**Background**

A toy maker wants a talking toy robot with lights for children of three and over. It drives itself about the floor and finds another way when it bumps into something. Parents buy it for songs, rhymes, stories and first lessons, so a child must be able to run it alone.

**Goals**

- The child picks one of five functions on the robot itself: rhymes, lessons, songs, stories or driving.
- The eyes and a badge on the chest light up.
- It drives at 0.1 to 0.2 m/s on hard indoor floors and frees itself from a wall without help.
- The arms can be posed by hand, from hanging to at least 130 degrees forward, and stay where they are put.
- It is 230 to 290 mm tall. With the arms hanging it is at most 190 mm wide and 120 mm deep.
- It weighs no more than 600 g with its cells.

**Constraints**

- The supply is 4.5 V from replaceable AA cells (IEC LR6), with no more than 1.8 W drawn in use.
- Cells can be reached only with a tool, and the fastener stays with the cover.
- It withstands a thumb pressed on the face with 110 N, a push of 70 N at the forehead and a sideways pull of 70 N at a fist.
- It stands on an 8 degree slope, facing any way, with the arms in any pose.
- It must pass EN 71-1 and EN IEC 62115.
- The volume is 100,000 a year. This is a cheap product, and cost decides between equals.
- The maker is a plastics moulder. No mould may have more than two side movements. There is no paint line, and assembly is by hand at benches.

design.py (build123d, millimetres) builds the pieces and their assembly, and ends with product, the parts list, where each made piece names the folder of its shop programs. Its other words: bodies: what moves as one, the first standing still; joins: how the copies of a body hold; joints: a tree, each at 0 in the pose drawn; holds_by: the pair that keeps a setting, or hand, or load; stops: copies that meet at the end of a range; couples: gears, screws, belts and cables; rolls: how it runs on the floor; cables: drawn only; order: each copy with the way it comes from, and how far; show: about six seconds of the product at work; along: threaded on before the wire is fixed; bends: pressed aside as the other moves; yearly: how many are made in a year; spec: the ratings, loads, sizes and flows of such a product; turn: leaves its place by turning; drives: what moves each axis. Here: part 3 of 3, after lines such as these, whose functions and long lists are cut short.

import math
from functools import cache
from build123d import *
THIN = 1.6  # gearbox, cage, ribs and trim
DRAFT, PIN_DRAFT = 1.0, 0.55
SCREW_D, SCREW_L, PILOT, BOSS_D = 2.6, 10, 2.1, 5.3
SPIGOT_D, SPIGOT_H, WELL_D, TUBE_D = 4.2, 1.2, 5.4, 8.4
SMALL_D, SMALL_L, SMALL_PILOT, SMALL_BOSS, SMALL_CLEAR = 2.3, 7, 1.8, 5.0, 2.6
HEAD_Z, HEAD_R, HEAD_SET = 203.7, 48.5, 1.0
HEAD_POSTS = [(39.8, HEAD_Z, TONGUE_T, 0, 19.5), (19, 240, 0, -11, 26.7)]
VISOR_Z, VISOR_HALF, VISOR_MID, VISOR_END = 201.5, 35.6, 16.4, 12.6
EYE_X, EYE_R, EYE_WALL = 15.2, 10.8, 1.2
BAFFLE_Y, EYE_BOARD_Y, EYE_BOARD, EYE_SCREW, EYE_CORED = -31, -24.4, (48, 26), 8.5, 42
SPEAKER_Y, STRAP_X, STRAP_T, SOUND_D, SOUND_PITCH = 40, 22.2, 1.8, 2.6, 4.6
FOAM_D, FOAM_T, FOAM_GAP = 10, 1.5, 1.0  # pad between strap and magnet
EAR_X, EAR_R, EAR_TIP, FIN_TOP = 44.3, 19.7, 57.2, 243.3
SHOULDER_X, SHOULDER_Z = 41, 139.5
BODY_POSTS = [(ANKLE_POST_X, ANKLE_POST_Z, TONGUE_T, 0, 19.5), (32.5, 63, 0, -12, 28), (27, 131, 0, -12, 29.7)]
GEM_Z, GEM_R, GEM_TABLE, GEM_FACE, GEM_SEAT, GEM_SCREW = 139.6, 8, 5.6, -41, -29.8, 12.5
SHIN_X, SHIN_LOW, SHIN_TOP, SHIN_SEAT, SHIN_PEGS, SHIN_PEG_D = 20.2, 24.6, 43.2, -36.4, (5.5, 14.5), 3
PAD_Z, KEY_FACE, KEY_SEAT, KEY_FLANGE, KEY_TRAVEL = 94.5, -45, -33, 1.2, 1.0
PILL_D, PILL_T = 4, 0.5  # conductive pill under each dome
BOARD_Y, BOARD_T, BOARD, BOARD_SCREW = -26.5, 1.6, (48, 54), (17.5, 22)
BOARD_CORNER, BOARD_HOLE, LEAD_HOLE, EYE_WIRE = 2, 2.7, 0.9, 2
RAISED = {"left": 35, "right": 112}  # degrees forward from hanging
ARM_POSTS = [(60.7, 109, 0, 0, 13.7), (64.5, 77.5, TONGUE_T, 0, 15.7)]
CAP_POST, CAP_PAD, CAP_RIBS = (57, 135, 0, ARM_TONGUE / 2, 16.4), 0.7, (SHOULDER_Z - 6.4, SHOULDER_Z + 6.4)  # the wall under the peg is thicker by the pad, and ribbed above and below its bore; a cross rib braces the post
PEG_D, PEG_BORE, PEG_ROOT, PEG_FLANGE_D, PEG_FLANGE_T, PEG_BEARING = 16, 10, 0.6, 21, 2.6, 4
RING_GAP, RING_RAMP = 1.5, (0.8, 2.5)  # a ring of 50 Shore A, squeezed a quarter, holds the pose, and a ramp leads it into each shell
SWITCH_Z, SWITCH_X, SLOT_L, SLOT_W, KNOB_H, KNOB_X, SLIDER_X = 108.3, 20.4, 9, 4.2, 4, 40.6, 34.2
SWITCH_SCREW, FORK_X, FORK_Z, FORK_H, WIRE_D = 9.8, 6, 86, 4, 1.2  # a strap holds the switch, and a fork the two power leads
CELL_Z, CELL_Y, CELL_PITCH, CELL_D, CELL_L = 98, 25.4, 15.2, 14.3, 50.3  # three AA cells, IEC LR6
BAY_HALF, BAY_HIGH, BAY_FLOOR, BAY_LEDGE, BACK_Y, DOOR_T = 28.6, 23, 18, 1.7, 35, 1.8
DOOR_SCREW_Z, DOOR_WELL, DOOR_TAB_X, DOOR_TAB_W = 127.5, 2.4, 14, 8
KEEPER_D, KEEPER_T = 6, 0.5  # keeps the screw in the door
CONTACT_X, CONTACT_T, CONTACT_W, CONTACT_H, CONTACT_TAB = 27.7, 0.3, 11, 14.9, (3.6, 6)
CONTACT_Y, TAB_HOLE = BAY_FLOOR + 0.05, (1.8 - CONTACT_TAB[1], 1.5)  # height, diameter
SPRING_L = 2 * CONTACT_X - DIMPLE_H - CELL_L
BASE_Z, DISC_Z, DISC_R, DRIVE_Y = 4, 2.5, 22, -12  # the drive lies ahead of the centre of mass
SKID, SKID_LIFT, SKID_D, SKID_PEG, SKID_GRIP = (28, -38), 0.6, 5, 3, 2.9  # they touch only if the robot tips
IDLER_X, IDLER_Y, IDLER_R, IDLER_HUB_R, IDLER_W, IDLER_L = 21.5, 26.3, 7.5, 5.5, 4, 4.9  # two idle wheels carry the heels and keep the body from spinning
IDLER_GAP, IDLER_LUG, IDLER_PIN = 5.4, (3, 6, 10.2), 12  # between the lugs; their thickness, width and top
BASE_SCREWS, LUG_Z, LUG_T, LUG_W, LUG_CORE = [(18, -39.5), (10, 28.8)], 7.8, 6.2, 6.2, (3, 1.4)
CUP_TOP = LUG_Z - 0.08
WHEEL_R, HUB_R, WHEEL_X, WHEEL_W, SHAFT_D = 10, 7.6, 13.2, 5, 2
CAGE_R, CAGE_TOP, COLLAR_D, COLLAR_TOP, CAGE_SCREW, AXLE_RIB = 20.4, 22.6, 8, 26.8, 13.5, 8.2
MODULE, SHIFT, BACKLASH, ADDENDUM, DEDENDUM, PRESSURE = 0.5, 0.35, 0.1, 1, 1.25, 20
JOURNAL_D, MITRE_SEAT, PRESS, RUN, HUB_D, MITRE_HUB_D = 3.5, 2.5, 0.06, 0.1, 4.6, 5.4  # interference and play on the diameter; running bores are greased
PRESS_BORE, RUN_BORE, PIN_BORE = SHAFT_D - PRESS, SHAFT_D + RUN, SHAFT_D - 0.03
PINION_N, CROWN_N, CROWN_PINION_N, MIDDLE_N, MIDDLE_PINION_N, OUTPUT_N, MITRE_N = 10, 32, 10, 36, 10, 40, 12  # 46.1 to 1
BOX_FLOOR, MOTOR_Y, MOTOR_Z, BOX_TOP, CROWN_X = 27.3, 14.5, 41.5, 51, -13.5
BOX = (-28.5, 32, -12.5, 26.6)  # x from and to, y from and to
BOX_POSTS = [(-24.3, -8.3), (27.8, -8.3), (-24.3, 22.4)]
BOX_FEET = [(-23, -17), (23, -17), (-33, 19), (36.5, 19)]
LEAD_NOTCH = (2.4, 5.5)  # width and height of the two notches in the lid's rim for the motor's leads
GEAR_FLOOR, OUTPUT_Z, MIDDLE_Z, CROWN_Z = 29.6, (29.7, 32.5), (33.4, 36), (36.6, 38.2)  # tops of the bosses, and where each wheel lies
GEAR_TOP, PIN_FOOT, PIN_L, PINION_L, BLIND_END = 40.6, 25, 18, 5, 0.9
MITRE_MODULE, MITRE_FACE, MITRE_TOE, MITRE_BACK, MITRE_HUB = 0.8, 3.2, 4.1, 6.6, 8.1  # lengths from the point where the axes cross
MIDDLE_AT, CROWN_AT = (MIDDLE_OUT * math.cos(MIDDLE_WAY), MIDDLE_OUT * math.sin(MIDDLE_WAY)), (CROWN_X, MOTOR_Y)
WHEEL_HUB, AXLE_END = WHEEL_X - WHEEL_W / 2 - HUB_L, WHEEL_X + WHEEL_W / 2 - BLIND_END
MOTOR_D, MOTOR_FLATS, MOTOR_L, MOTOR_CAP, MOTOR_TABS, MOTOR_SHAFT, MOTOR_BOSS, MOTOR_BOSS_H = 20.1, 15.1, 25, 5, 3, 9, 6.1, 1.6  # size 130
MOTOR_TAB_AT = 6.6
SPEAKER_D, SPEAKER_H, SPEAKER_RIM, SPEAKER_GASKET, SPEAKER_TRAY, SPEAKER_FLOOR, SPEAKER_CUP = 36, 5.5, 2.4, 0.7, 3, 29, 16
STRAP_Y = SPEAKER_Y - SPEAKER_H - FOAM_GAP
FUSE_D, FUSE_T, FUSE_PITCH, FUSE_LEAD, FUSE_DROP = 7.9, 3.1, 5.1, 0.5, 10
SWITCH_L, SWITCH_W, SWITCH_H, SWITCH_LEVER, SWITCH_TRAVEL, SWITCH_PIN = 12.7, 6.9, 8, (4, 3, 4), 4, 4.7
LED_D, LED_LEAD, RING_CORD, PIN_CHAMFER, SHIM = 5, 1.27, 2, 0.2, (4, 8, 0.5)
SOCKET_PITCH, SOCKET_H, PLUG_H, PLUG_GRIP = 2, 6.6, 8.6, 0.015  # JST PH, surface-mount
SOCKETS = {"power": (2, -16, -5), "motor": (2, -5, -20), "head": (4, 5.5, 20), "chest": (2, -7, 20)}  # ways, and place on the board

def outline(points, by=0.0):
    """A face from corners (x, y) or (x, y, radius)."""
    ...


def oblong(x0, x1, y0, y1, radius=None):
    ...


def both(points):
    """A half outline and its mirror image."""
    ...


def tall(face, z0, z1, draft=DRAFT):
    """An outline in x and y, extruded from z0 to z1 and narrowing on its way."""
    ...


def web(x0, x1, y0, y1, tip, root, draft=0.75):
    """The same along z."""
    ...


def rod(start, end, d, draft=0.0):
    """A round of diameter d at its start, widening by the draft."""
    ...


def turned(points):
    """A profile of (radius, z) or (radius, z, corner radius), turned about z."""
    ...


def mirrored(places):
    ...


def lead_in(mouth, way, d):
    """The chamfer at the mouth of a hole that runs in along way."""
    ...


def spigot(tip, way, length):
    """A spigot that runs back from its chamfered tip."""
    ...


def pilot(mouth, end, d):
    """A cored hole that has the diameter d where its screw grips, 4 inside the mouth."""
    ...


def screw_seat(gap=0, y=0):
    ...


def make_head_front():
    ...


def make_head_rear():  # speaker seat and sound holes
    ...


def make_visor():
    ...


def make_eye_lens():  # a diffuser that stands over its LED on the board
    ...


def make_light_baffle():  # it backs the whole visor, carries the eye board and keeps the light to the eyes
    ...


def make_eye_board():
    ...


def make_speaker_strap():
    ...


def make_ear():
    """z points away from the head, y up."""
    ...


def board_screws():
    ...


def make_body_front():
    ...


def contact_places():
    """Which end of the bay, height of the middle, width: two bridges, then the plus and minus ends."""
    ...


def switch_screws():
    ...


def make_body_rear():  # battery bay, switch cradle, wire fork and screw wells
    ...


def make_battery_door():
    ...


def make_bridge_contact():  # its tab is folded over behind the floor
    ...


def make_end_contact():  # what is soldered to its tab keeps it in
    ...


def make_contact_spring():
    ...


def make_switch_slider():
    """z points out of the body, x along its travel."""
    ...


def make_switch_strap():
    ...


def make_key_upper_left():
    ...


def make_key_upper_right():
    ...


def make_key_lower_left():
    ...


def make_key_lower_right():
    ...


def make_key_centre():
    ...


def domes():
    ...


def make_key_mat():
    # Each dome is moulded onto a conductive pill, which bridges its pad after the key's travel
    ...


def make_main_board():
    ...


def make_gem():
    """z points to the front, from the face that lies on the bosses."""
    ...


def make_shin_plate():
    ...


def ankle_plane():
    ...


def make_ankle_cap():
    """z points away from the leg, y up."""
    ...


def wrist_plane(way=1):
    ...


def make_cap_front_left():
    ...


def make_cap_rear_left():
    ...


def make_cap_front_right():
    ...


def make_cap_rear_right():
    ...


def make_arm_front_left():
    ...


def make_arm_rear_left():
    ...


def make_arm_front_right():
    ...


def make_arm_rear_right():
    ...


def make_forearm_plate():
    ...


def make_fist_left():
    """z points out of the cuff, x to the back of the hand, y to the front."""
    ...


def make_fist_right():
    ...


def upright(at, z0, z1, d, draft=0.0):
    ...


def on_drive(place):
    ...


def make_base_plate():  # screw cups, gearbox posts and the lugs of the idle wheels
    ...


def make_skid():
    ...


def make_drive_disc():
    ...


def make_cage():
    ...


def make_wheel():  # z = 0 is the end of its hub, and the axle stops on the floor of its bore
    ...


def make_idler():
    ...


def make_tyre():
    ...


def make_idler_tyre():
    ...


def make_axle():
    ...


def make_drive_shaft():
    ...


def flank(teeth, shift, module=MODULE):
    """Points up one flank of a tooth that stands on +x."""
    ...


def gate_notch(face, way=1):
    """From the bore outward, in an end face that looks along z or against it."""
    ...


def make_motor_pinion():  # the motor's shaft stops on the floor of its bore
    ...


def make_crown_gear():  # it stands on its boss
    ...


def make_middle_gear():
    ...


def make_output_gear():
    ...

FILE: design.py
def make_mitre_gear():  # the axes cross at the origin
    pitch, lean = MITRE_MODULE * MITRE_N / 2, math.sqrt(0.5)
    cone = pitch / lean
    points = flank(MITRE_N / lean, 0, MITRE_MODULE)

    def section(distance):
        k = distance / cone
        sides = [[Vector(pitch + (p.X - cone) * lean, way * p.Y, pitch - (p.X - cone) * lean) * k for p in [points[0] - Vector(0.15, 0), *points[1:]]] for way in (1, -1)]
        return Wire([Edge.make_spline(sides[0]), Edge.make_line(sides[0][-1], sides[1][-1]), Edge.make_spline(sides[1][::-1]), Edge.make_line(sides[1][0], sides[0][0])])

    rim, sunk = pitch + MITRE_MODULE * ADDENDUM * lean, MITRE_MODULE * (DEDENDUM + 0.05) * lean
    steep = (pitch + sunk) / (pitch - sunk)
    bore = MITRE_SEAT - PRESS
    tooth = Solid.make_loft([section(MITRE_TOE), section(cone * 1.25)], ruled=True)
    with BuildPart() as gear:
        add(turned([(0, MITRE_FACE), (MITRE_FACE / steep, MITRE_FACE), (rim + 1, (rim + 1) * steep), (0, (rim + 1) * steep)]))
        with PolarLocations(0, MITRE_N):
            add(tooth)
        add(turned([(0, 0), (rim, 0), (rim, MITRE_BACK), (0, MITRE_BACK)]), mode=Mode.INTERSECT)
        add(upright((0, 0), MITRE_BACK, MITRE_HUB, MITRE_HUB_D))
        add([upright((0, 0), 0, 10, bore), lead_in((0, 0, MITRE_FACE), (0, 0, 1), bore), lead_in((0, 0, MITRE_HUB), (0, 0, -1), bore), gate_notch(MITRE_HUB)], mode=Mode.SUBTRACT)
    return gear.part


def box_wall(tip, root):
    x0, x1, y0, y1 = BOX
    hollow = tall(oblong(x0 + THIN - 0.15, x1 - THIN + 0.15, y0 + THIN - 0.15, y1 - THIN + 0.15, 2.9), tip, root, 0.6)
    return tall(oblong(*BOX, 4.4), root, tip, 0.6) - hollow


def motor_seat(tip, root):
    """Walls round the motor's two bearing bosses."""
    return [web(-1.6, -0.2, MOTOR_Y - 3.7, BOX[3] - 0.8, tip, root), web(MOTOR_L + 0.2, MOTOR_L + 1.6, MOTOR_Y - 5, MOTOR_Y + 5, tip, root)]


def motor_bore():
    return rod((-3, MOTOR_Y, MOTOR_Z), (MOTOR_L + 3, MOTOR_Y, MOTOR_Z), MOTOR_BOSS + 0.1)


def make_gearbox_lower():
    floor = BOX_FLOOR + THIN
    with BuildPart() as box:
        with BuildSketch(Plane.XY.offset(BOX_FLOOR)):
            add(oblong(*BOX, 4.4))
            for x, y in BOX_FEET:
                with Locations((x, y + 2) if y < BOX[2] else (x - math.copysign(2, x), y)):
                    SlotCenterToCenter(4, 7, rotation=90 if y < BOX[2] else 0)
        extrude(amount=THIN)
        add([box_wall(MOTOR_Z, floor), upright((0, 0), CAGE_TOP + 0.7, BOX_FLOOR + 0.5, COLLAR_D + 3.2, DRAFT)] + motor_seat(MOTOR_Z, floor - 0.5)
            + [web(x, x + 1.4, MOTOR_Y - 6, MOTOR_Y + 6, MOTOR_Z - MOTOR_FLATS / 2 - 0.03, floor - 0.5) for x in (11, 17.5)]
            + [upright(at, GEAR_FLOOR, floor - 0.5, d) for at, d in (((0, 0), JOURNAL_D + 3), (MIDDLE_AT, HUB_D), (CROWN_AT, HUB_D))]
            + [upright(at, BOX_FLOOR - 3.4, BOX_FLOOR + 0.5, HUB_D, DRAFT) for at in (MIDDLE_AT, CROWN_AT)]
            + [post for at in BOX_POSTS for post in (upright(at, MOTOR_Z, floor - 0.5, TUBE_D - 1.2, 0.6), spigot((*at, MOTOR_Z + SPIGOT_H), (0, 0, -1), SPIGOT_H + 0.5))])
        add([motor_bore(), upright((0, 0), BOX_FLOOR, 20, COLLAR_D + 0.25, 0.55), lead_in((0, 0, CAGE_TOP + 0.7), (0, 0, 1), COLLAR_D + 0.3),
             upright((0, 0), 20, 35, JOURNAL_D + RUN), lead_in((0, 0, BOX_FLOOR), (0, 0, 1), JOURNAL_D + RUN)]
            + [hole for at in (MIDDLE_AT, CROWN_AT) for hole in (upright(at, PIN_FOOT, 35, PIN_BORE), lead_in((*at, GEAR_FLOOR), (0, 0, -1), PIN_BORE))]
            + [pilot((*at, MOTOR_Z + 2), (*at, floor + 0.5), SMALL_PILOT) for at in BOX_POSTS]
            + [upright(at, 20, 35, SMALL_CLEAR) for at in BOX_FEET], mode=Mode.SUBTRACT)
    return box.part


def make_gearbox_upper():
    roof = BOX_TOP - THIN
    with BuildPart() as box:
        add(tall(oblong(*BOX, 4.4), BOX_TOP, roof, 0))
        add([box_wall(MOTOR_Z, roof), upright((0, 0), OUTPUT_Z[1] + 2.4, roof + 0.5, HUB_D, 0.6), web(6, 18, MOTOR_Y - 3, MOTOR_Y + 3, MOTOR_Z + MOTOR_FLATS / 2 + 0.03, roof + 0.5)] + motor_seat(MOTOR_Z, roof + 0.5)
            + [upright(at, GEAR_TOP, roof + 0.5, HUB_D, 0.6) for at in (MIDDLE_AT, CROWN_AT)] + [upright(at, MOTOR_Z, roof + 0.5, TUBE_D - 0.8, 0.6) for at in BOX_POSTS])
        add([motor_bore(), pilot((0, 0, OUTPUT_Z[1] + 2), (0, 0, roof - 0.5), RUN_BORE), lead_in((0, 0, OUTPUT_Z[1] + 2.4), (0, 0, 1), RUN_BORE + 0.06)]
            + [hole for at in (MIDDLE_AT, CROWN_AT) for hole in (upright(at, GEAR_TOP - 1, PIN_FOOT + PIN_L + 0.1, RUN_BORE), lead_in((*at, GEAR_TOP), (0, 0, 1), RUN_BORE), upright(at, roof - 0.5, GEAR_TOP, 1.1, 0.6))]
            + [hole for at in BOX_POSTS for hole in (upright(at, MOTOR_Z + SPIGOT_H, MOTOR_Z - 1, SPIGOT_D + 0.2, DRAFT), lead_in((*at, MOTOR_Z), (0, 0, 1), SPIGOT_D + 0.2),
                                                     upright(at, MOTOR_Z, BOX_TOP, SMALL_CLEAR), upright(at, MOTOR_Z + screw_seat(), BOX_TOP + 1, 5, 0.6))]
            + [tall(oblong(BOX[1] - 2.5, BOX[1] + 1, y - LEAD_NOTCH[0] / 2, y + LEAD_NOTCH[0] / 2), MOTOR_Z - 1, MOTOR_Z + LEAD_NOTCH[1]) for y in (MOTOR_Y - MOTOR_TAB_AT, MOTOR_Y + MOTOR_TAB_AT)], mode=Mode.SUBTRACT)
    return box.part


# ---------------------------------------------------------------- bought parts

def tapping_screw(d, length):
    head, high = 1.9 * d, 0.83 * d
    with BuildPart() as screw:
        add(turned([(0, -length), (0.1 * d, -length), (d / 2, 0.8 * d - length), (d / 2, 0), (head / 2, 0), (head / 2, high / 2), (head / 3, high), (0, high)]))
        with Locations((0, 0, high)):
            Box(d, 0.5, high, mode=Mode.SUBTRACT)
            Box(0.5, d, high, mode=Mode.SUBTRACT)
    return screw.part


def make_shell_screw():
    return tapping_screw(SCREW_D, SCREW_L)


def make_small_screw():
    return tapping_screw(SMALL_D, SMALL_L)


def dowel(length):
    with BuildPart() as part:
        Cylinder(SHAFT_D / 2, length, align=(Align.CENTER, Align.CENTER, Align.MIN))
        chamfer(part.edges().filter_by(GeomType.CIRCLE), PIN_CHAMFER)
    return part.part


def make_gear_pin():
    return dowel(PIN_L)


def make_idler_pin():
    return dowel(IDLER_PIN)


def make_key_pill():
    with BuildPart() as pill:
        Cylinder(PILL_D / 2, PILL_T, align=(Align.CENTER, Align.CENTER, Align.MIN))
    return pill.part


def make_thrust_washer():
    with BuildPart() as washer:
        add(turned([(SHIM[0] / 2, 0), (SHIM[1] / 2, 0), (SHIM[1] / 2, SHIM[2]), (SHIM[0] / 2, SHIM[2])]))
    return washer.part


def make_screw_keeper():
    with BuildPart() as keeper:
        add(turned([(PILOT / 2, 0), (KEEPER_D / 2, 0), (KEEPER_D / 2, KEEPER_T), (PILOT / 2, KEEPER_T)]))
    return keeper.part


def make_foam_pad():
    with BuildPart() as pad:
        Cylinder(FOAM_D / 2, FOAM_T, align=(Align.CENTER, Align.CENTER, Align.MIN))
    return pad.part

def make_fuse():
    """A disc that hangs from its two leads; their tips lie on z = 0."""
    with BuildPart() as fuse:
        add(rod((-FUSE_T / 2, 0, -FUSE_DROP), (FUSE_T / 2, 0, -FUSE_DROP), FUSE_D))
        fillet(fuse.edges().filter_by(GeomType.CIRCLE), 0.8)
        with GridLocations(0, FUSE_PITCH, 1, 2):
            Box(FUSE_LEAD, FUSE_LEAD, FUSE_DROP, align=(Align.CENTER, Align.CENTER, Align.MAX))
    return fuse.part


def make_friction_ring():
    with BuildPart() as ring:
        Torus((PEG_D + RING_CORD) / 2, RING_CORD / 2)
    return ring.part


def make_cell():
    with BuildPart() as cell:
        add(turned([(0, 0), (CELL_D / 2, 0, 0.5), (CELL_D / 2, CELL_L - 1.2, 0.5), (2.55, CELL_L - 1.2), (2.55, CELL_L), (0, CELL_L)]))
    return cell.part


def make_lamp():
    with BuildPart() as lamp:
        add(turned([(0, 0), (LED_D / 2 + 0.4, 0), (LED_D / 2 + 0.4, 1), (LED_D / 2, 1), (LED_D / 2, 8.6, 2.4), (0, 8.6)]))
        with Locations(*mirrored([(LED_LEAD, 0, -2)])):
            Box(0.5, 0.5, 4)
    return lamp.part


def make_motor():
    """Its front lies on z = 0 and its flats face y."""
    with BuildPart() as motor:
        for less, top, length in ((0, 0, MOTOR_L - MOTOR_CAP), (1, MOTOR_CAP - MOTOR_L, MOTOR_CAP)):
            with BuildSketch(Plane.XY.offset(top)):
                Circle((MOTOR_D - less) / 2)
                Rectangle(MOTOR_D + 1, MOTOR_FLATS - less, mode=Mode.INTERSECT)
            extrude(amount=-length)
        fillet(motor.faces().sort_by(Axis.Z)[-1].edges(), 0.9)
        add(upright((0, 0), -MOTOR_L - MOTOR_TABS / 2, MOTOR_BOSS_H, MOTOR_BOSS))
        add(upright((0, 0), -2.6, 3, SHAFT_D + 0.04), mode=Mode.SUBTRACT)
        with Locations(*mirrored([(MOTOR_TAB_AT, 0, -MOTOR_L - MOTOR_TABS / 2)])):
            Box(0.4, 2, MOTOR_TABS)
    return motor.part


def make_motor_shaft():
    with BuildPart() as part:
        add(upright((0, 0), -2.5, MOTOR_SHAFT, SHAFT_D))
        chamfer(part.edges().group_by(Axis.Z)[-1], 0.2)
    return part.part


def make_motor_capacitor():
    """A ceramic disc whose leads span the motor's terminals."""
    with BuildPart() as capacitor:
        add(rod((0, -3, -0.9), (0, -3, 0.9), 4))
        for way in (1, -1):
            add([rod((way * 1.2, -2, 0), (way * 1.2, -0.3, 0), 0.5), rod((way * 0.9, -0.5, 0), (way * (MOTOR_TAB_AT - 0.2), -0.5, 0), 0.45)])
    return capacitor.part


def make_speaker_basket():
    """The rim's front lies on z = 0, the terminals at -y."""
    cone, floor, rim = SPEAKER_D / 2 - SPEAKER_RIM - 0.8, SPEAKER_FLOOR / 2, -SPEAKER_GASKET
    with BuildPart() as basket:
        add(turned([(0, -SPEAKER_TRAY), (floor, -SPEAKER_TRAY), (cone, rim), (cone + 0.8, rim), (cone + 0.8, 0), (SPEAKER_D / 2, 0), (SPEAKER_D / 2, rim - 0.5), (cone + 0.5, rim - 0.5), (floor + 0.4, -SPEAKER_TRAY - 0.5),
                    (SPEAKER_CUP / 2, -SPEAKER_TRAY - 0.5), (SPEAKER_CUP / 2, -SPEAKER_H, 0.5), (0, -SPEAKER_H)]))
        with PolarLocations((SPEAKER_CUP + SPEAKER_FLOOR) / 4, 6):
            Cylinder(1.5, 20, mode=Mode.SUBTRACT)
        with Locations((0, -(SPEAKER_FLOOR + SPEAKER_CUP) / 4, -SPEAKER_TRAY - 0.8)):
            Box(6, 5, 0.8)
    return basket.part


def make_speaker_cone():
    edge, rim, low = SPEAKER_D / 2 - SPEAKER_RIM - 0.02, -SPEAKER_GASKET, 0.6 - SPEAKER_TRAY
    line = [(edge, rim), (edge - 3, rim), (5.8, low), (3, low + 1), (0, low + 1.4)]
    with BuildPart() as cone:
        add(turned(line + [(r, z + 0.25) for r, z in line[::-1]]))
    return cone.part


def make_switch_body():
    with BuildPart() as body:
        Box(SWITCH_L, SWITCH_W, SWITCH_H, align=(Align.CENTER, Align.CENTER, Align.MIN))
        with Locations((0, 0, SWITCH_H)):
            Box(SWITCH_LEVER[0] + SWITCH_TRAVEL + 0.2, SWITCH_LEVER[1] + 0.2, 2, mode=Mode.SUBTRACT)
        with Locations(*[(x, 0, -1.2) for x in (-SWITCH_PIN, 0, SWITCH_PIN)]):
            Box(1.2, 0.4, 4)
    return body.part


def make_switch_lever():
    with BuildPart() as lever:
        with Locations((-SWITCH_TRAVEL / 2, 0, SWITCH_H - 0.95)):
            Box(*SWITCH_LEVER[:2], SWITCH_LEVER[2] + 0.95, align=(Align.CENTER, Align.CENTER, Align.MIN))
    return lever.part


def plug_body(ways, by, z0, z1):
    """A JST PH housing with its keying rib."""
    half = (ways - 1) * SOCKET_PITCH / 2 + 1.4 + by
    return tall(outline(both([(0.7 + by, 2.1 + by), (0.7 + by, 1.5 + by), (half, 1.5 + by), (half, -1.5 - by)])), z0, z1, 0)


def socket(ways):
    with BuildPart() as part:
        Box((ways - 1) * SOCKET_PITCH + 5.95, 5, SOCKET_H, align=(Align.CENTER, Align.CENTER, Align.MIN))
        add(plug_body(ways, 0, 1.5, SOCKET_H), mode=Mode.SUBTRACT)
    return part.part


def plug(ways):
    with BuildPart() as part:
        add(plug_body(ways, PLUG_GRIP, 1.5, PLUG_H))
        with Locations((0, 0, PLUG_H - 0.5)):
            Box((ways - 1) * SOCKET_PITCH + 3.8, 4.4, 1)
    return part.part


def make_socket_2():
    return socket(2)


def make_socket_4():
    return socket(4)


def make_plug_2():
    return plug(2)


def make_plug_4():
    return plug(4)


# ---------------------------------------------------------------- places

def at(point, z_dir=(0, 0, 1), x_dir=None):
    return Plane(point, x_dir=x_dir, z_dir=z_dir).location


def meshing(phase, teeth, centre, other_teeth, other_centre):
    """The angle at which a gear lies in mesh with another."""
    way = math.degrees(math.atan2(other_centre[1] - centre[1], other_centre[0] - centre[0]))
    return way + 180 + 180 / other_teeth - (phase - way) * teeth / other_teeth


def swung(side):
    return Pos(0, 0, SHOULDER_Z) * Rot(-RAISED[side], 0, 0) * Pos(0, 0, -SHOULDER_Z)


def rear_screws(places):
    return [at((x, screw_seat(gap, y), z), (0, 1, 0)) for x, z, gap, y, _ in places]


def socket_pin(name, pin):
    """Where a wire leaves its plug on the main board."""
    ways, x, y = SOCKETS[name]
    return (-x - (pin - (ways - 1) / 2) * SOCKET_PITCH, BOARD_Y + BOARD_T + PLUG_H, PAD_Z + y)


BACK, AHEAD, UP, DOWN, LEFT, RIGHT = (0, 1, 0), (0, -1, 0), (0, 0, 1), (0, 0, -1), (1, 0, 0), (-1, 0, 0)
HALF_TURN = Rot(0, 0, 180)
MIDDLE_PHASE = meshing(0, OUTPUT_N, (0, 0), MIDDLE_PINION_N, MIDDLE_AT)
CROWN_PHASE = meshing(MIDDLE_PHASE, MIDDLE_N, MIDDLE_AT, CROWN_PINION_N, CROWN_AT)
PINION_PHASE = CROWN_PHASE * CROWN_N / PINION_N + 180 / PINION_N
RATIO = CROWN_N / PINION_N * MIDDLE_N / CROWN_PINION_N * OUTPUT_N / MIDDLE_PINION_N
ON_BOARD = at((0, BOARD_Y, PAD_Z), BACK, RIGHT)
ON_MAT = at((0, BOARD_Y, PAD_Z), AHEAD, LEFT)
ON_DRIVE = Pos(0, DRIVE_Y, 0)
ON_MOTOR = ON_DRIVE * at((0, MOTOR_Y, MOTOR_Z), RIGHT, BACK)
ON_SPEAKER = at((0, SPEAKER_Y, HEAD_Z), BACK, RIGHT)
ON_SWITCH = at((SWITCH_X, 0, SWITCH_Z), LEFT, UP)
CELL_TAB_Y = CONTACT_Y + TAB_HOLE[0]
FUSE_AT = Vector(CONTACT_X - FUSE_LEAD / 2, CELL_TAB_Y - FUSE_PITCH / 2, CELL_Z - CELL_PITCH + 1.5)
CELL_LEVELS = [(1, CELL_Z - CELL_PITCH), (-1, CELL_Z), (1, CELL_Z + CELL_PITCH)]  # the side that plus points to

if __name__ == "__main__":
    left, right = swung("left"), swung("right")
    ear, ankle_cap, shin, forearm_plate = make_ear(), make_ankle_cap(), make_shin_plate(), make_forearm_plate()
    shell_screw, small_screw, lamp, mitre, ring = make_shell_screw(), make_small_screw(), make_lamp(), make_mitre_gear(), make_friction_ring()
    wheel, tyre, skid, pin, cell, spring = make_wheel(), make_tyre(), make_skid(), make_gear_pin(), make_cell(), make_contact_spring()
    bridge, end_contact, socket_2, plug_2, lens = make_bridge_contact(), make_end_contact(), make_socket_2(), make_plug_2(), make_eye_lens()
    idler, idler_tyre, idler_pin, pill = make_idler(), make_idler_tyre(), make_idler_pin(), make_key_pill()
    on_idler = [at((way * IDLER_X, IDLER_Y, IDLER_R), (way, 0, 0)) for way in (1, -1)]
    on_contact = [at((end * (CONTACT_X + CONTACT_T), CONTACT_Y, z), (-end, 0, 0), (0, 0, end)) for end, z, _ in contact_places()]
    on_eye = [at((x, EYE_BOARD_Y - BOARD_T, VISOR_Z), AHEAD, LEFT) for x in (EYE_X, -EYE_X)]
    on_socket = {name: ON_BOARD * Pos(x, y, BOARD_T) for name, (_, x, y) in SOCKETS.items()}
    arm_posts = [CAP_POST, *ARM_POSTS]
    assembly = Compound(children=[
        Pos() * make_body_front(),  # Body front-1
        Pos() * make_body_rear(),  # Body rear-1
        Pos() * make_head_front(),  # Head front-1
        Pos() * make_head_rear(),  # Head rear-1
        Pos() * make_visor(),  # Visor-1
        Pos() * make_light_baffle(),  # Light baffle-1
        *[place * lens for place in on_eye],  # Eye lens
        at((0, EYE_BOARD_Y, VISOR_Z), AHEAD, LEFT) * make_eye_board(),  # Eye board-1
        *[place * lamp for place in on_eye],  # Eye LED
        *[turn * at((EAR_X, 0, HEAD_Z), LEFT, BACK) * ear for turn in (Pos(), HALF_TURN)],  # Ear
        ON_SPEAKER * make_speaker_basket(),  # Speaker-1
        ON_SPEAKER * make_speaker_cone(),  # Speaker cone-1
        at((0, STRAP_Y - STRAP_T, HEAD_Z), BACK, RIGHT) * make_speaker_strap(),  # Speaker strap-1
        at((0, STRAP_Y, HEAD_Z), BACK) * make_foam_pad(),  # Foam pad-1
        at((0, GEM_SEAT, GEM_Z), AHEAD, LEFT) * make_gem(),  # Gem-1
        at((0, GEM_SEAT + THIN + 1, GEM_Z), AHEAD, LEFT) * lamp,  # Chest LED-1
        Pos() * make_key_centre(),  # Key centre-1
        Pos() * make_key_upper_left(),  # Key upper left-1
        Pos() * make_key_upper_right(),  # Key upper right-1
        Pos() * make_key_lower_left(),  # Key lower left-1
        Pos() * make_key_lower_right(),  # Key lower right-1
        ON_MAT * make_key_mat(),  # Key mat-1
        *[ON_MAT * Pos(x, y, KEY_TRAVEL) * pill for x, y in domes()],  # Key pill
        ON_BOARD * make_main_board(),  # Main board-1
        *[on_socket[name] * socket_2 for name in ("power", "motor", "chest")],  # Socket 2 way
        on_socket["head"] * make_socket_4(),  # Socket 4 way-1
        *[on_socket[name] * plug_2 for name in ("power", "motor", "chest")],  # Plug 2 way
        on_socket["head"] * make_plug_4(),  # Plug 4 way-1
        *[at((x, SHIN_SEAT, SHIN_LOW), AHEAD, LEFT) * shin for x in (SHIN_X, -SHIN_X)],  # Shin plate
        *[turn * ankle_plane().location * ankle_cap for turn in (Pos(), HALF_TURN)],  # Ankle cap
        ON_SWITCH * make_switch_body(),  # Switch-1
        ON_SWITCH * make_switch_lever(),  # Switch lever-1
        ON_SWITCH * Pos(-SWITCH_TRAVEL / 2, 0, SLIDER_X - SWITCH_X) * make_switch_slider(),  # Switch slider-1
        at((SWITCH_X + SWITCH_H / 2, -SWITCH_W / 2, SWITCH_Z), AHEAD, UP) * make_switch_strap(),  # Switch strap-1
        *[place * bridge for place in on_contact[:2]],  # Bridge contact
        *[place * end_contact for place in on_contact[2:]],  # End contact
        *[at((-way * CONTACT_X, CELL_Y, z), (way, 0, 0)) * spring for way, z in CELL_LEVELS],  # Contact spring
        *[at((way * (SPRING_L - CONTACT_X), CELL_Y, z), (way, 0, 0)) * cell for way, z in CELL_LEVELS],  # Cell
        Pos(FUSE_AT) * make_fuse(),  # Fuse-1
        Pos() * make_battery_door(),  # Battery door-1
        at((0, BACK_Y - DOOR_T - DOOR_WELL, DOOR_SCREW_Z), AHEAD) * make_screw_keeper(),  # Screw keeper-1
        left * make_cap_front_left(),  # Cap front left-1
        left * make_cap_rear_left(),  # Cap rear left-1
        left * make_arm_front_left(),  # Arm front left-1
        left * make_arm_rear_left(),  # Arm rear left-1
        left * wrist_plane().location * make_fist_left(),  # Fist left-1
        right * make_cap_front_right(),  # Cap front right-1
        right * make_cap_rear_right(),  # Cap rear right-1
        right * make_arm_front_right(),  # Arm front right-1
        right * make_arm_rear_right(),  # Arm rear right-1
        right * wrist_plane(-1).location * make_fist_right(),  # Fist right-1
        *[place * forearm_plate for place in (left, right * HALF_TURN)],  # Forearm plate
        *[at((way * (SHOULDER_X - PEG_BEARING - RING_GAP / 2), 0, SHOULDER_Z), LEFT) * ring for way in (1, -1)],  # Friction ring
        Pos() * make_base_plate(),  # Base plate-1
        *[Pos(x, y, BASE_Z) * skid for x, y in mirrored([SKID])],  # Skid
        *[place * idler for place in on_idler],  # Idler
        *[place * Pos(0, 0, -IDLER_W / 2) * idler_tyre for place in on_idler],  # Idler tyre
        *[place * Pos(0, 0, BLIND_END - IDLER_GAP / 2 - IDLER_LUG[0]) * idler_pin for place in on_idler],  # Idler pin
        ON_DRIVE * make_gearbox_lower(),  # Gearbox lower-1
        ON_DRIVE * make_gearbox_upper(),  # Gearbox upper-1
        ON_MOTOR * make_motor(),  # Motor-1
        ON_MOTOR * make_motor_shaft(),  # Motor shaft-1
        ON_DRIVE * at((MOTOR_L + MOTOR_TABS - 0.25, MOTOR_Y, MOTOR_Z), LEFT, BACK) * make_motor_capacitor(),  # Motor capacitor-1
        ON_DRIVE * at((-MOTOR_SHAFT, MOTOR_Y, MOTOR_Z), LEFT, DOWN) * Rot(0, 0, PINION_PHASE) * make_motor_pinion(),  # Motor pinion-1
        ON_DRIVE * Pos(*CROWN_AT) * Rot(0, 0, CROWN_PHASE) * make_crown_gear(),  # Crown gear-1
        ON_DRIVE * Pos(*MIDDLE_AT) * Rot(0, 0, MIDDLE_PHASE) * make_middle_gear(),  # Middle gear-1
        ON_DRIVE * make_output_gear(),  # Output gear-1
        *[ON_DRIVE * Pos(*place, PIN_FOOT) * pin for place in (MIDDLE_AT, CROWN_AT)],  # Gear pin
        ON_DRIVE * make_drive_shaft(),  # Drive shaft-1
        ON_DRIVE * Pos(0, 0, COLLAR_TOP) * make_thrust_washer(),  # Thrust washer-1
        ON_DRIVE * make_cage(),  # Cage-1
        ON_DRIVE * make_drive_disc(),  # Drive disc-1
        ON_DRIVE * Pos(0, 0, WHEEL_R) * mitre,  # Mitre gear-1
        ON_DRIVE * at((0, 0, WHEEL_R), LEFT, UP) * Rot(0, 0, 180 / MITRE_N) * mitre,  # Mitre gear-2
        ON_DRIVE * at((0, 0, WHEEL_R), LEFT) * make_axle(),  # Axle-1
        *[ON_DRIVE * at((way * WHEEL_HUB, 0, WHEEL_R), (way, 0, 0)) * wheel for way in (1, -1)],  # Wheel
        *[ON_DRIVE * at((way * (WHEEL_X - WHEEL_W / 2), 0, WHEEL_R), (way, 0, 0)) * tyre for way in (1, -1)],  # Tyre
        *[place * shell_screw for place in rear_screws(mirrored(BODY_POSTS))],  # Body screw
        *[place * shell_screw for place in rear_screws(mirrored(HEAD_POSTS))],  # Head screw
        *[arm * place * shell_screw for arm, way in ((left, 1), (right, -1)) for place in rear_screws([(way * post[0], *post[1:]) for post in arm_posts])],  # Arm screw
        at((0, BACK_Y - DOOR_T - DOOR_WELL + THIN, DOOR_SCREW_Z), BACK) * shell_screw,  # Door screw-1
        *[at((x, BOARD_Y + BOARD_T, z), BACK) * small_screw for x, z in board_screws()],  # Board screw
        *[at((x, GEM_SEAT + THIN, GEM_Z), BACK) * small_screw for x in (GEM_SCREW, -GEM_SCREW)],  # Gem screw
        *[at((0, EYE_BOARD_Y, VISOR_Z + z), BACK) * small_screw for z in (EYE_SCREW, -EYE_SCREW)],  # Eye screw
        *[at((x, STRAP_Y - STRAP_T, HEAD_Z), AHEAD) * small_screw for x in (STRAP_X, -STRAP_X)],  # Strap screw
        *[at((x, -SWITCH_W / 2 - THIN, z), AHEAD) * small_screw for x, z in switch_screws()],  # Switch screw
        *[at((x, y, CUP_TOP - THIN), DOWN) * shell_screw for x, y in mirrored(BASE_SCREWS)],  # Base screw
        *[ON_DRIVE * at((0, y, WHEEL_R - THIN), DOWN) * small_screw for y in (CAGE_SCREW, -CAGE_SCREW)],  # Cage screw
        *[ON_DRIVE * Pos(x, y, MOTOR_Z + screw_seat()) * small_screw for x, y in BOX_POSTS],  # Gearbox screw
        *[ON_DRIVE * Pos(x, y, BOX_FLOOR + THIN) * small_screw for x, y in BOX_FEET],  # Drive screw
    ])


# ---------------------------------------------------------------- product

def copies(name, first, last=None):
    return [f"{name}-{k}" for k in (range(first, last + 1) if last else range(1, first + 1))]


def put(what, way=None, travel=30):
    return {"put": [what] if isinstance(what, str) else what, **({"from": way, "travel": travel} if way else {})}


def group(name, *steps):
    return {"group": name, "steps": list(steps)}


def wire(colour, *through, d=1.0):
    return {"d": d, "finish": f"{colour} plastic", "through": [["body", list(point), list(way)] for point, way in through]}


def arm_steps(side, number):
    turn = math.radians(RAISED[side])
    back = (0, math.cos(turn), -math.sin(turn))
    screws = copies("Arm screw", 3 * number - 2, 3 * number)
    return group(f"{side} arm", put(f"Arm front {side}-1"), put(f"Fist {side}-1", back), put(f"Forearm plate-{number}", back), put(f"Arm rear {side}-1", back), put(screws[1:], back),
                 put(f"Cap front {side}-1", [-v for v in back]), put(f"Cap rear {side}-1", back), put(screws[0], back), put(f"Friction ring-{number}", RIGHT if side == "left" else LEFT, 10))


def arm_copies(side, number):
    return [f"{name} {side}-1" for name in ("Cap front", "Cap rear", "Arm front", "Arm rear", "Fist")] + [f"Forearm plate-{number}", f"Friction ring-{number}"] + copies("Arm screw", 3 * number - 2, 3 * number)


WHITE, ORANGE, BLUE, BLACK, NATURAL = "#f2f2f0 plastic", "#f07820 plastic", "#1f4fa8 plastic", "#1a1a1a plastic", "#ece8dc plastic"
KEYS = ["centre", "upper left", "upper right", "lower left", "lower right"]
MADE = [
    ("ABS", WHITE, ["Body front", "Body rear", "Head front", "Head rear", "Arm front left", "Arm rear left", "Arm front right", "Arm rear right", "Base plate", "Battery door", "Speaker strap", "Switch strap"]),
    ("ABS", ORANGE, ["Ear", "Ankle cap", "Cap front left", "Cap rear left", "Cap front right", "Cap rear right", "Forearm plate", "Fist left", "Fist right"]),
    ("ABS", BLUE, [f"Key {key}" for key in KEYS]),
    ("ABS", BLACK, ["Shin plate", "Light baffle", "Drive disc"]),
    ("ABS", NATURAL, ["Gearbox lower", "Gearbox upper"]),
    ("ABS", "#c8201c plastic", ["Switch slider"]),
    ("PC", "#101416 smoked clear plastic", ["Visor"]),
    ("PC", "#14a8d0 translucent plastic", ["Gem", "Eye lens"]),
    ("acetal (POM)", NATURAL, ["Motor pinion", "Crown gear", "Middle gear", "Output gear", "Mitre gear"]),
    ("acetal (POM)", "#4a4a4a plastic", ["Skid", "Cage", "Idler"]),
    ("PP", BLACK, ["Wheel"]),
    ("TPE", "black rubber", ["Tyre", "Idler tyre"]),
    ("silicone", "light grey rubber", ["Key mat"]),
    ("FR4", "green", ["Main board", "Eye board"]),
    ("steel DC01", "nickel", ["Bridge contact", "End contact"]),
    ("spring steel", "nickel", ["Contact spring"]),
    ("cold-heading steel C10C", "nickel", ["Axle", "Drive shaft"]),
]
MOTOR, SPEAKER, SWITCH = "small brushed DC motor 130, 6 V, 12500 rpm", "small loudspeaker 36 x 5.5, 8 ohm, 0.5 W", "slide switch SPDT, 12.7 x 6.9, 4 mm travel, lever 4"
PIECES = {name: {"folder": name.lower().replace(" ", "_"), "material": material, "finish": finish} for material, finish, names in MADE for name in names}
PIECES["Visor"]["set"] = PIECES["Shin plate"]["set"] = PIECES["Skid"]["set"] = PIECES["Bridge contact"]["set"] = True
PIECES.update({f"{name} screw": {"bought": f"TAPPING {SCREW_D}x{SCREW_L}"} for name in ("Body", "Head", "Arm", "Door", "Base")})
PIECES.update({f"{name} screw": {"bought": f"TAPPING {SMALL_D}x{SMALL_L}"} for name in ("Board", "Gem", "Eye", "Strap", "Switch", "Cage", "Gearbox", "Drive")})
PIECES.update({
    "Motor": {"bought": MOTOR, "material": "steel", "finish": "zinc steel", "grams": 16.6},
    "Motor shaft": {"bought": MOTOR, "material": "steel", "finish": "steel", "grams": 0.27},
    "Motor capacitor": {"bought": "ceramic disc capacitor 100 nF 50 V", "material": "ceramic", "finish": "#c8843c plastic", "grams": 0.1},
    "Speaker": {"bought": SPEAKER, "material": "zinc steel", "finish": "zinc steel", "grams": 8.7},
    "Speaker cone": {"bought": SPEAKER, "material": "polyester film", "finish": "black", "grams": 0.26, "flexible": True},
    "Switch": {"bought": SWITCH, "material": "zinc steel", "finish": "zinc steel", "grams": 1.54},
    "Switch lever": {"bought": SWITCH, "material": "pom", "finish": "black plastic", "grams": 0.3},
    "Eye LED": {"bought": "LED 5", "finish": "#20d0f0 clear"},
    "Chest LED": {"bought": "LED 5", "finish": "#20d0f0 clear"},
    "Cell": {"bought": "CELL AA"},
    "Fuse": {"bought": "resettable PTC fuse, radial, 0.5 A hold, 1 A trip, 60 V", "material": "epoxy", "finish": "#e0b020 plastic", "grams": 0.3},
    "Screw keeper": {"bought": f"nylon retaining washer {PILOT} x {KEEPER_D} x {KEEPER_T}", "material": "PA6", "finish": NATURAL},
    "Foam pad": {"bought": f"self-adhesive EVA foam pad {FOAM_D} x {FOAM_T}", "material": "foam", "finish": "black rubber"},
    "Friction ring": {"bought": f"ORING {PEG_D}x{RING_CORD}", "material": "rubber NBR"},
    "Gear pin": {"bought": f"ISO2338 {SHAFT_D}x{PIN_L}"},
    "Idler pin": {"bought": f"ISO2338 {SHAFT_D}x{IDLER_PIN}"},
    "Thrust washer": {"bought": "shim ring {} x {} x {}, steel, DIN 988".format(*SHIM), "material": "steel", "finish": "steel"},
    "Key pill": {"bought": f"conductive carbon-silicone contact pill {PILL_D} x {PILL_T}, 100 ohm", "material": "silicone", "finish": "black rubber"},
    **{f"Socket {ways} way": {"bought": f"JST PH surface-mount header, {ways} way, 2 A", "material": "PA6", "finish": NATURAL, "grams": 0.1 * ways} for ways in (2, 4)},
    **{f"Plug {ways} way": {"bought": f"JST PH plug with crimp contacts, {ways} way, 2 A", "material": "PA6", "finish": NATURAL, "grams": 0.08 * ways} for ways in (2, 4)},
})

MOTOR_RATED, MOTOR_STALL, MOTOR_RPM, EFFICIENCY = 0.00052, 0.0019, 6200, 0.7  # N m and speed under load on three cells behind both fuses, and the share that the gears pass
ARM_SWING = (-151.3, 151.3)  # from hanging; the ears stop it
FORK_Y, LEAD_X = BAY_FLOOR - THIN - WIRE_D / 2 - 0.1, MOTOR_L + 2.6
SWITCH_PIN_X, SPEAKER_PAD = SWITCH_X - 3.2, (SPEAKER_Y - SPEAKER_TRAY - 1.2, HEAD_Z - (SPEAKER_FLOOR + SPEAKER_CUP) / 4)

product = {
    "name": "Talking toy robot with lights and bump-and-go drive",
    "yearly": 100000,
    "pieces": PIECES,
    "bodies": {
        "body": ["Body front-1"],
        "left arm": arm_copies("left", 1),
        "right arm": arm_copies("right", 2),
        "cage": ["Cage-1", "Drive disc-1", *copies("Cage screw", 2)],
        "axle": ["Axle-1", "Mitre gear-2", *copies("Wheel", 2), *copies("Tyre", 2)],
        **{f"{side} idler": [f"Idler-{k}", f"Idler tyre-{k}"] for side, k in (("left", 1), ("right", 2))},
        "drive shaft": ["Drive shaft-1", "Mitre gear-1", "Output gear-1"],
        "middle gear": ["Middle gear-1"],
        "crown gear": ["Crown gear-1"],
        "rotor": ["Motor shaft-1", "Motor pinion-1"],
        "slider": ["Switch lever-1", "Switch slider-1"],
        **{f"key {key}": [f"Key {key}-1"] for key in KEYS},
    },
    "joins": [
        ["Motor pinion-1", "Motor shaft-1", "press"], ["Output gear-1", "Drive shaft-1", "press"], ["Mitre gear-1", "Drive shaft-1", "press"], ["Mitre gear-2", "Axle-1", "press"],
        *[[f"Wheel-{k}", other, "press"] for k in (1, 2) for other in ("Axle-1", f"Tyre-{k}")],
        *[[name, "Gearbox lower-1", "press"] for name in copies("Gear pin", 2)],  # the lid also shuts them in
        *[[name, "Base plate-1", "stake"] for name in copies("Skid", 2)],
        *[join for k in (1, 2) for join in ([f"Idler pin-{k}", "Base plate-1", "press"], [f"Idler-{k}", f"Idler tyre-{k}", "press"])],
        *[["Key mat-1", name, "overmould"] for name in copies("Key pill", 5)],
        ["Visor-1", "Head front-1", "stake"],
        *[[name, "Body front-1", "stake"] for name in copies("Shin plate", 2)],
        *[[name, "Body rear-1", "stake"] for name in copies("Bridge contact", 2)],
        *[[name, "Eye board-1", "solder"] for name in copies("Eye LED", 2)],
        *[[name, "Main board-1", "solder"] for name in [*copies("Socket 2 way", 3), "Socket 4 way-1"]],
        *[[f"Plug {name}", f"Socket {name}", "press"] for name in [*copies("2 way", 3), "4 way-1"]],
        ["Contact spring-1", "Bridge contact-1", "solder"], ["Contact spring-2", "Bridge contact-2", "solder"], ["Contact spring-3", "End contact-2", "solder"],
        ["Chest LED-1", "Gem-1", "glue"], ["Motor capacitor-1", "Motor-1", "solder"], ["Fuse-1", "End contact-1", "solder"], ["Foam pad-1", "Speaker strap-1", "glue"],
    ],
    "joints": [
        {"name": "drive shaft", "type": "hinge", "on": "body", "moves": "drive shaft", "at": [0, DRIVE_Y, BOX_FLOOR + 1], "axis": UP},
        # The cage rides on the drive shaft, and its swivel is counted from that shaft: its heading is the sum of the two angles.
        {"name": "swivel", "type": "hinge", "on": "drive shaft", "moves": "cage", "at": [0, DRIVE_Y, CAGE_TOP], "axis": UP},
        {"name": "wheels", "type": "hinge", "on": "cage", "moves": "axle", "at": [0, DRIVE_Y, WHEEL_R], "axis": LEFT},
        *[{"name": f"{side} idler", "type": "hinge", "on": "body", "moves": f"{side} idler", "at": [way * IDLER_X, IDLER_Y, IDLER_R], "axis": LEFT} for side, way in (("left", 1), ("right", -1))],
        *[{"name": f"{side} shoulder", "type": "hinge", "on": "body", "moves": f"{side} arm", "at": [way * (SHOULDER_X - PEG_BEARING / 2), 0, SHOULDER_Z], "axis": RIGHT,
           "range": [end - RAISED[side] for end in ARM_SWING], "holds_by": [f"Friction ring-{number}", "Body front-1"]} for side, way, number in (("left", 1, 1), ("right", -1, 2))],
        {"name": "middle gear", "type": "hinge", "on": "body", "moves": "middle gear", "at": [*on_drive(MIDDLE_AT), MIDDLE_Z[0]], "axis": UP},
        {"name": "crown gear", "type": "hinge", "on": "body", "moves": "crown gear", "at": [*on_drive(CROWN_AT), CROWN_Z[0]], "axis": UP},
        {"name": "rotor", "type": "hinge", "on": "body", "moves": "rotor", "at": [0, DRIVE_Y + MOTOR_Y, MOTOR_Z], "axis": LEFT},
        {"name": "switch", "type": "slide", "on": "body", "moves": "slider", "at": [SWITCH_X + SWITCH_H, 0, SWITCH_Z], "axis": UP, "range": [0, SWITCH_TRAVEL], "holds_by": ["Switch lever-1", "Switch-1"]},
        *[{"name": f"key {key}", "type": "slide", "on": "body", "moves": f"key {key}", "at": [x, KEY_SEAT, PAD_Z + z], "axis": BACK, "range": [0, KEY_TRAVEL]} for key, (x, z) in zip(KEYS, domes())],
    ],
    "stops": [{"joint": f"{side} shoulder", "at": end - RAISED[side], "between": [f"Arm {half} {side}-1", f"Ear-{number}"]} for side, number in (("left", 1), ("right", 2)) for half, end in zip(("rear", "front"), ARM_SWING)],
    "couples": [
        {"follows": "wheels", "drive": "swivel", "ratio": 1, "between": ["Mitre gear-2", "Mitre gear-1"]},
        {"follows": "middle gear", "drive": "drive shaft", "ratio": -OUTPUT_N / MIDDLE_PINION_N, "between": ["Middle gear-1", "Output gear-1"]},
        {"follows": "crown gear", "drive": "middle gear", "ratio": -MIDDLE_N / CROWN_PINION_N, "between": ["Crown gear-1", "Middle gear-1"]},
        {"follows": "rotor", "drive": "crown gear", "ratio": CROWN_N / PINION_N, "between": ["Motor pinion-1", "Crown gear-1"]},
    ],
    # The wheels roll until something holds them, and then the same torque turns the cage.
    "drives": [{"joint": "drive shaft", "by": ["Motor-1", "Motor shaft-1"], "rated": round(MOTOR_RATED * RATIO * EFFICIENCY, 3), "peak": round(MOTOR_STALL * RATIO * EFFICIENCY, 3), "speed": round(6 * MOTOR_RPM / RATIO), "brake": False}],
    "rolls": {"along": AHEAD, "wheels": [["wheels", "Tyre-1", "Tyre-2"], ["left idler", "Idler tyre-1"], ["right idler", "Idler tyre-2"]], "driven_by": "wheels"},
    "bends": [["Key mat-1", f"Key {key}-1"] for key in KEYS],

    # Supply: three AA cells, 4.5 V, 0.4 A running and 1 A at most. A resettable fuse on the plus contact guards against a short. The slide switch (3 A) breaks that lead and is the only stop.
    # Both leads pass the fork behind the bay and hang in a loop in the middle of the body, so that the back can lie open beside the front while they are plugged in.
    # Motor (0.23 A at its rating, 0.57 A stalled): Q1 on the main board, by the motor plug, behind a resettable fuse of its own, F1, which holds 0.25 A and trips at 0.5 A.
    # Speaker (0.5 W, 0.35 A peak): the bridge Q3 to Q6 on the voice chip's two PWM pins, and eyes (2 x 10 mA): the voice chip, both by the head plug. Chest LED (10 mA): the chip, by the chest plug.
    # Keys: a pill bridges each of five pads on the main board, and pulls an input of the chip to ground.
    "cables": [
        wire("red", (FUSE_AT - (0, FUSE_PITCH / 2, 0), UP), ((20, 7, 91), (-1, -0.2, 0.2)), ((12, 2, 99), (0.1, -0.3, 1)), ((SWITCH_PIN_X, 0, SWITCH_Z - SWITCH_PIN), LEFT), d=WIRE_D),
        wire("red", ((SWITCH_PIN_X, 0, SWITCH_Z), RIGHT), ((7, 7, 103), (-0.3, 0.6, -0.7)), *[((FORK_X, FORK_Y - WIRE_D - 0.1, FORK_Z + z), DOWN) for z in (4, -4)],
             ((0, 8, 62), (-0.5, -0.6, -0.6)), ((-5, -1, 72), (0.2, 0, 1)), ((9, -5, 90), (0.8, -0.5, 0.2)), (socket_pin("power", 1), AHEAD), d=WIRE_D),
        wire("black", ((-CONTACT_X, CELL_TAB_Y, CELL_Z + CELL_PITCH), LEFT), ((-6, 13.5, 106), (0.8, 0, -0.6)), *[((FORK_X, FORK_Y, FORK_Z + z), DOWN) for z in (4, -4)],
             ((2, 11, 60), (-0.5, -0.6, -0.6)), ((-2, 2, 70), (0.2, 0, 1)), ((13, -2, 87), (0.6, -0.8, 0.1)), (socket_pin("power", 0), AHEAD), d=WIRE_D),
        *[wire(colour, ((LEAD_X, y, MOTOR_Z + 1), (0.7, 0, 0.7)), ((BOX[1] - 0.8, y, MOTOR_Z + 3.5), (0.9, 0, 0.45)), ((BOX[1] + 3, y, BOX_TOP - 1), UP), ((BOX[1] - 4, y, BOX_TOP + 4.5), (-1, 0, 0.15)),
               ((15, y - 3, 62), (-0.6, -0.4, 0.7)), ((8 - 2 * k, -8, 73), (-0.3, -0.9, 0.3)), (socket_pin("motor", k), AHEAD), d=WIRE_D)
          for k, (colour, y) in enumerate((("red", DRIVE_Y + MOTOR_Y - MOTOR_TAB_AT), ("black", DRIVE_Y + MOTOR_Y + MOTOR_TAB_AT)))],
        *[wire(colour, (socket_pin("head", k), BACK), ((-2.5 - 2 * k, -5, 126), UP), ((2 - 4 * k, -5, 165), UP), ((2 - 4 * k, -8, 190), (0, -0.3, 1)), ((EYE_WIRE * (1 - 2 * k), EYE_BOARD_Y, VISOR_Z), AHEAD)) for k, colour in enumerate(("yellow", "blue"))],
        *[wire("white", (socket_pin("head", 2 + k), BACK), ((-6.5 - 2 * k, -1, 128), UP), ((1.6 - 3.2 * k, 4, 165), UP), ((1.6 - 3.2 * k, 14, 187), (0, 0.7, 0.7)), ((1.6 - 3.2 * k, *SPEAKER_PAD), BACK)) for k in (0, 1)],
        *[wire(colour, (socket_pin("chest", k), BACK), ((6 - 2 * k, -8, 127), UP), ((LED_LEAD * (1 - 2 * k), GEM_SEAT + THIN + 5, GEM_Z), AHEAD)) for k, colour in enumerate(("yellow", "blue"))],
    ],
    "order": [
        put("Body front-1"), put(copies("Shin plate", 2), AHEAD),
        group("gem", put("Gem-1"), put("Chest LED-1", BACK)), put("@gem", BACK, 50), put(copies("Gem screw", 2), BACK, 50),
        *[put(f"Key {key}-1", BACK, 60) for key in KEYS], group("key mat", put(copies("Key pill", 5)), put("Key mat-1", AHEAD)), put("@key mat", BACK, 50),
        group("main board", put("Main board-1"), put([*copies("Socket 2 way", 3), "Socket 4 way-1"], BACK)), put("@main board", BACK, 50), put(copies("Board screw", 4), BACK, 50),
        put("Plug 2 way-3", BACK, 50),
        group("head", put("Head front-1"), put("Light baffle-1", AHEAD, 40), put("Visor-1", AHEAD, 40), put(copies("Eye lens", 2), BACK, 50),
              group("eye board", put("Eye board-1"), put(copies("Eye LED", 2), AHEAD)), put("@eye board", BACK, 50), put(copies("Eye screw", 2), BACK, 50), put(copies("Ear", 2), BACK),
              group("head rear", put("Head rear-1"), put(["Speaker-1", "Speaker cone-1"], AHEAD, 50), group("strap", put("Speaker strap-1"), put("Foam pad-1", BACK)), put("@strap", AHEAD, 50), put(copies("Strap screw", 2), AHEAD, 50)),
              put("@head rear", BACK), put(copies("Head screw", 4), BACK, 60)),
        put("@head", BACK, 90), put("Plug 4 way-1", BACK, 50), arm_steps("left", 1), put("@left arm", BACK, 130), arm_steps("right", 2), put("@right arm", BACK, 150), put(copies("Ankle cap", 2), BACK),
        group("base", put("Base plate-1"), put(copies("Skid", 2), DOWN),
              *[step for k, way in ((1, LEFT), (2, RIGHT)) for step in (group(f"idler {k}", put(f"Idler-{k}"), put(f"Idler tyre-{k}", way)), put(f"@idler {k}", UP), put(f"Idler pin-{k}", way))],
              group("drive", put("Gearbox lower-1"), put(copies("Gear pin", 2), UP),
                    group("cage", put("Cage-1"), group("shaft", put("Drive shaft-1"), put("Mitre gear-1", DOWN)), put("@shaft", DOWN, 40), put("Thrust washer-1", UP)),
                    put("@cage", DOWN), put("Output gear-1", UP),  # pressed while the cage is open, with the shaft's lower end on an anvil
                    group("axle", put("Axle-1"), put("Mitre gear-2", LEFT),
                          *[step for k, way in ((1, LEFT), (2, RIGHT)) for step in (group(f"wheel {k}", put(f"Wheel-{k}"), put(f"Tyre-{k}", way)), put(f"@wheel {k}", way))]),
                    put("@axle", DOWN), put("Drive disc-1", DOWN), put(copies("Cage screw", 2), DOWN), put("Middle gear-1", UP), put("Crown gear-1", UP),
                    group("motor", put(["Motor-1", "Motor shaft-1"]), put("Motor pinion-1", RIGHT), put("Motor capacitor-1", LEFT)), put("@motor", UP),
                    put("Gearbox upper-1", UP), put(copies("Gearbox screw", 3), UP)),
              put("@drive", UP, 40), put(copies("Drive screw", 4), UP)),
        put("@base", DOWN, 60), put(copies("Base screw", 2), DOWN), put("Plug 2 way-2", BACK, 50),
        group("back", put("Body rear-1"),
              *[step for k, plate in enumerate(("Bridge contact-1", "Bridge contact-2", "End contact-2"), 1)
                for step in (group(f"contact {k}", put(plate), put(f"Contact spring-{k}", (CELL_LEVELS[k - 1][0], 0, 0))), put(f"@contact {k}", BACK))],
              put("End contact-1", BACK), put("Fuse-1", AHEAD),
              group("switch", put(["Switch-1", "Switch lever-1"]), put("Switch slider-1", LEFT)), put("@switch", AHEAD), put("Switch strap-1", AHEAD), put(copies("Switch screw", 2), AHEAD)),
        put("Plug 2 way-1", BACK, 50), put("@back", BACK, 60), put(copies("Body screw", 6), BACK, 60), put(copies("Base screw", 3, 4), DOWN),
        *[put(name, BACK) for name in copies("Cell", 3)],
        put("Screw keeper-1", BACK),
        {**put("Battery door-1", BACK), "turn": {"at": [0, BACK_Y - DOOR_T, CELL_Z - BAY_HIGH - BAY_LEDGE], "axis": RIGHT, "angle": 20}, "path": [[0, 1.4, 4], [0, 30, 0]]},
        put("Door screw-1", BACK),
    ],
    "show": [
        {"move": {"key centre": KEY_TRAVEL}, "seconds": 0.3},
        {"move": {"key centre": 0}, "light": True, "seconds": 0.3},
        {"move": {"drive shaft": -720, "swivel": 720, "left shoulder": 75, "right shoulder": -100}, "light": True, "seconds": 2},
        {"move": {"drive shaft": -900}, "light": True, "seconds": 1},
        {"move": {"drive shaft": -1080, "left shoulder": -65, "right shoulder": 18}, "light": True, "seconds": 1.2},
        {"move": {"drive shaft": -1620, "swivel": 1260, "left shoulder": 0, "right shoulder": 0}, "light": True, "seconds": 1.5},
    ],
    "spec": {"size": [170, None, 260], "grams": 440, "volts": 4.5, "watts": 1.8,
             "loads": [{"on": "Visor-1", "newtons": 110, "way": BACK}, {"on": "Head front-1", "newtons": 70, "way": BACK, "at": [0, -41, 235]}, {"on": "Fist left-1", "newtons": 70, "way": LEFT}]},
}
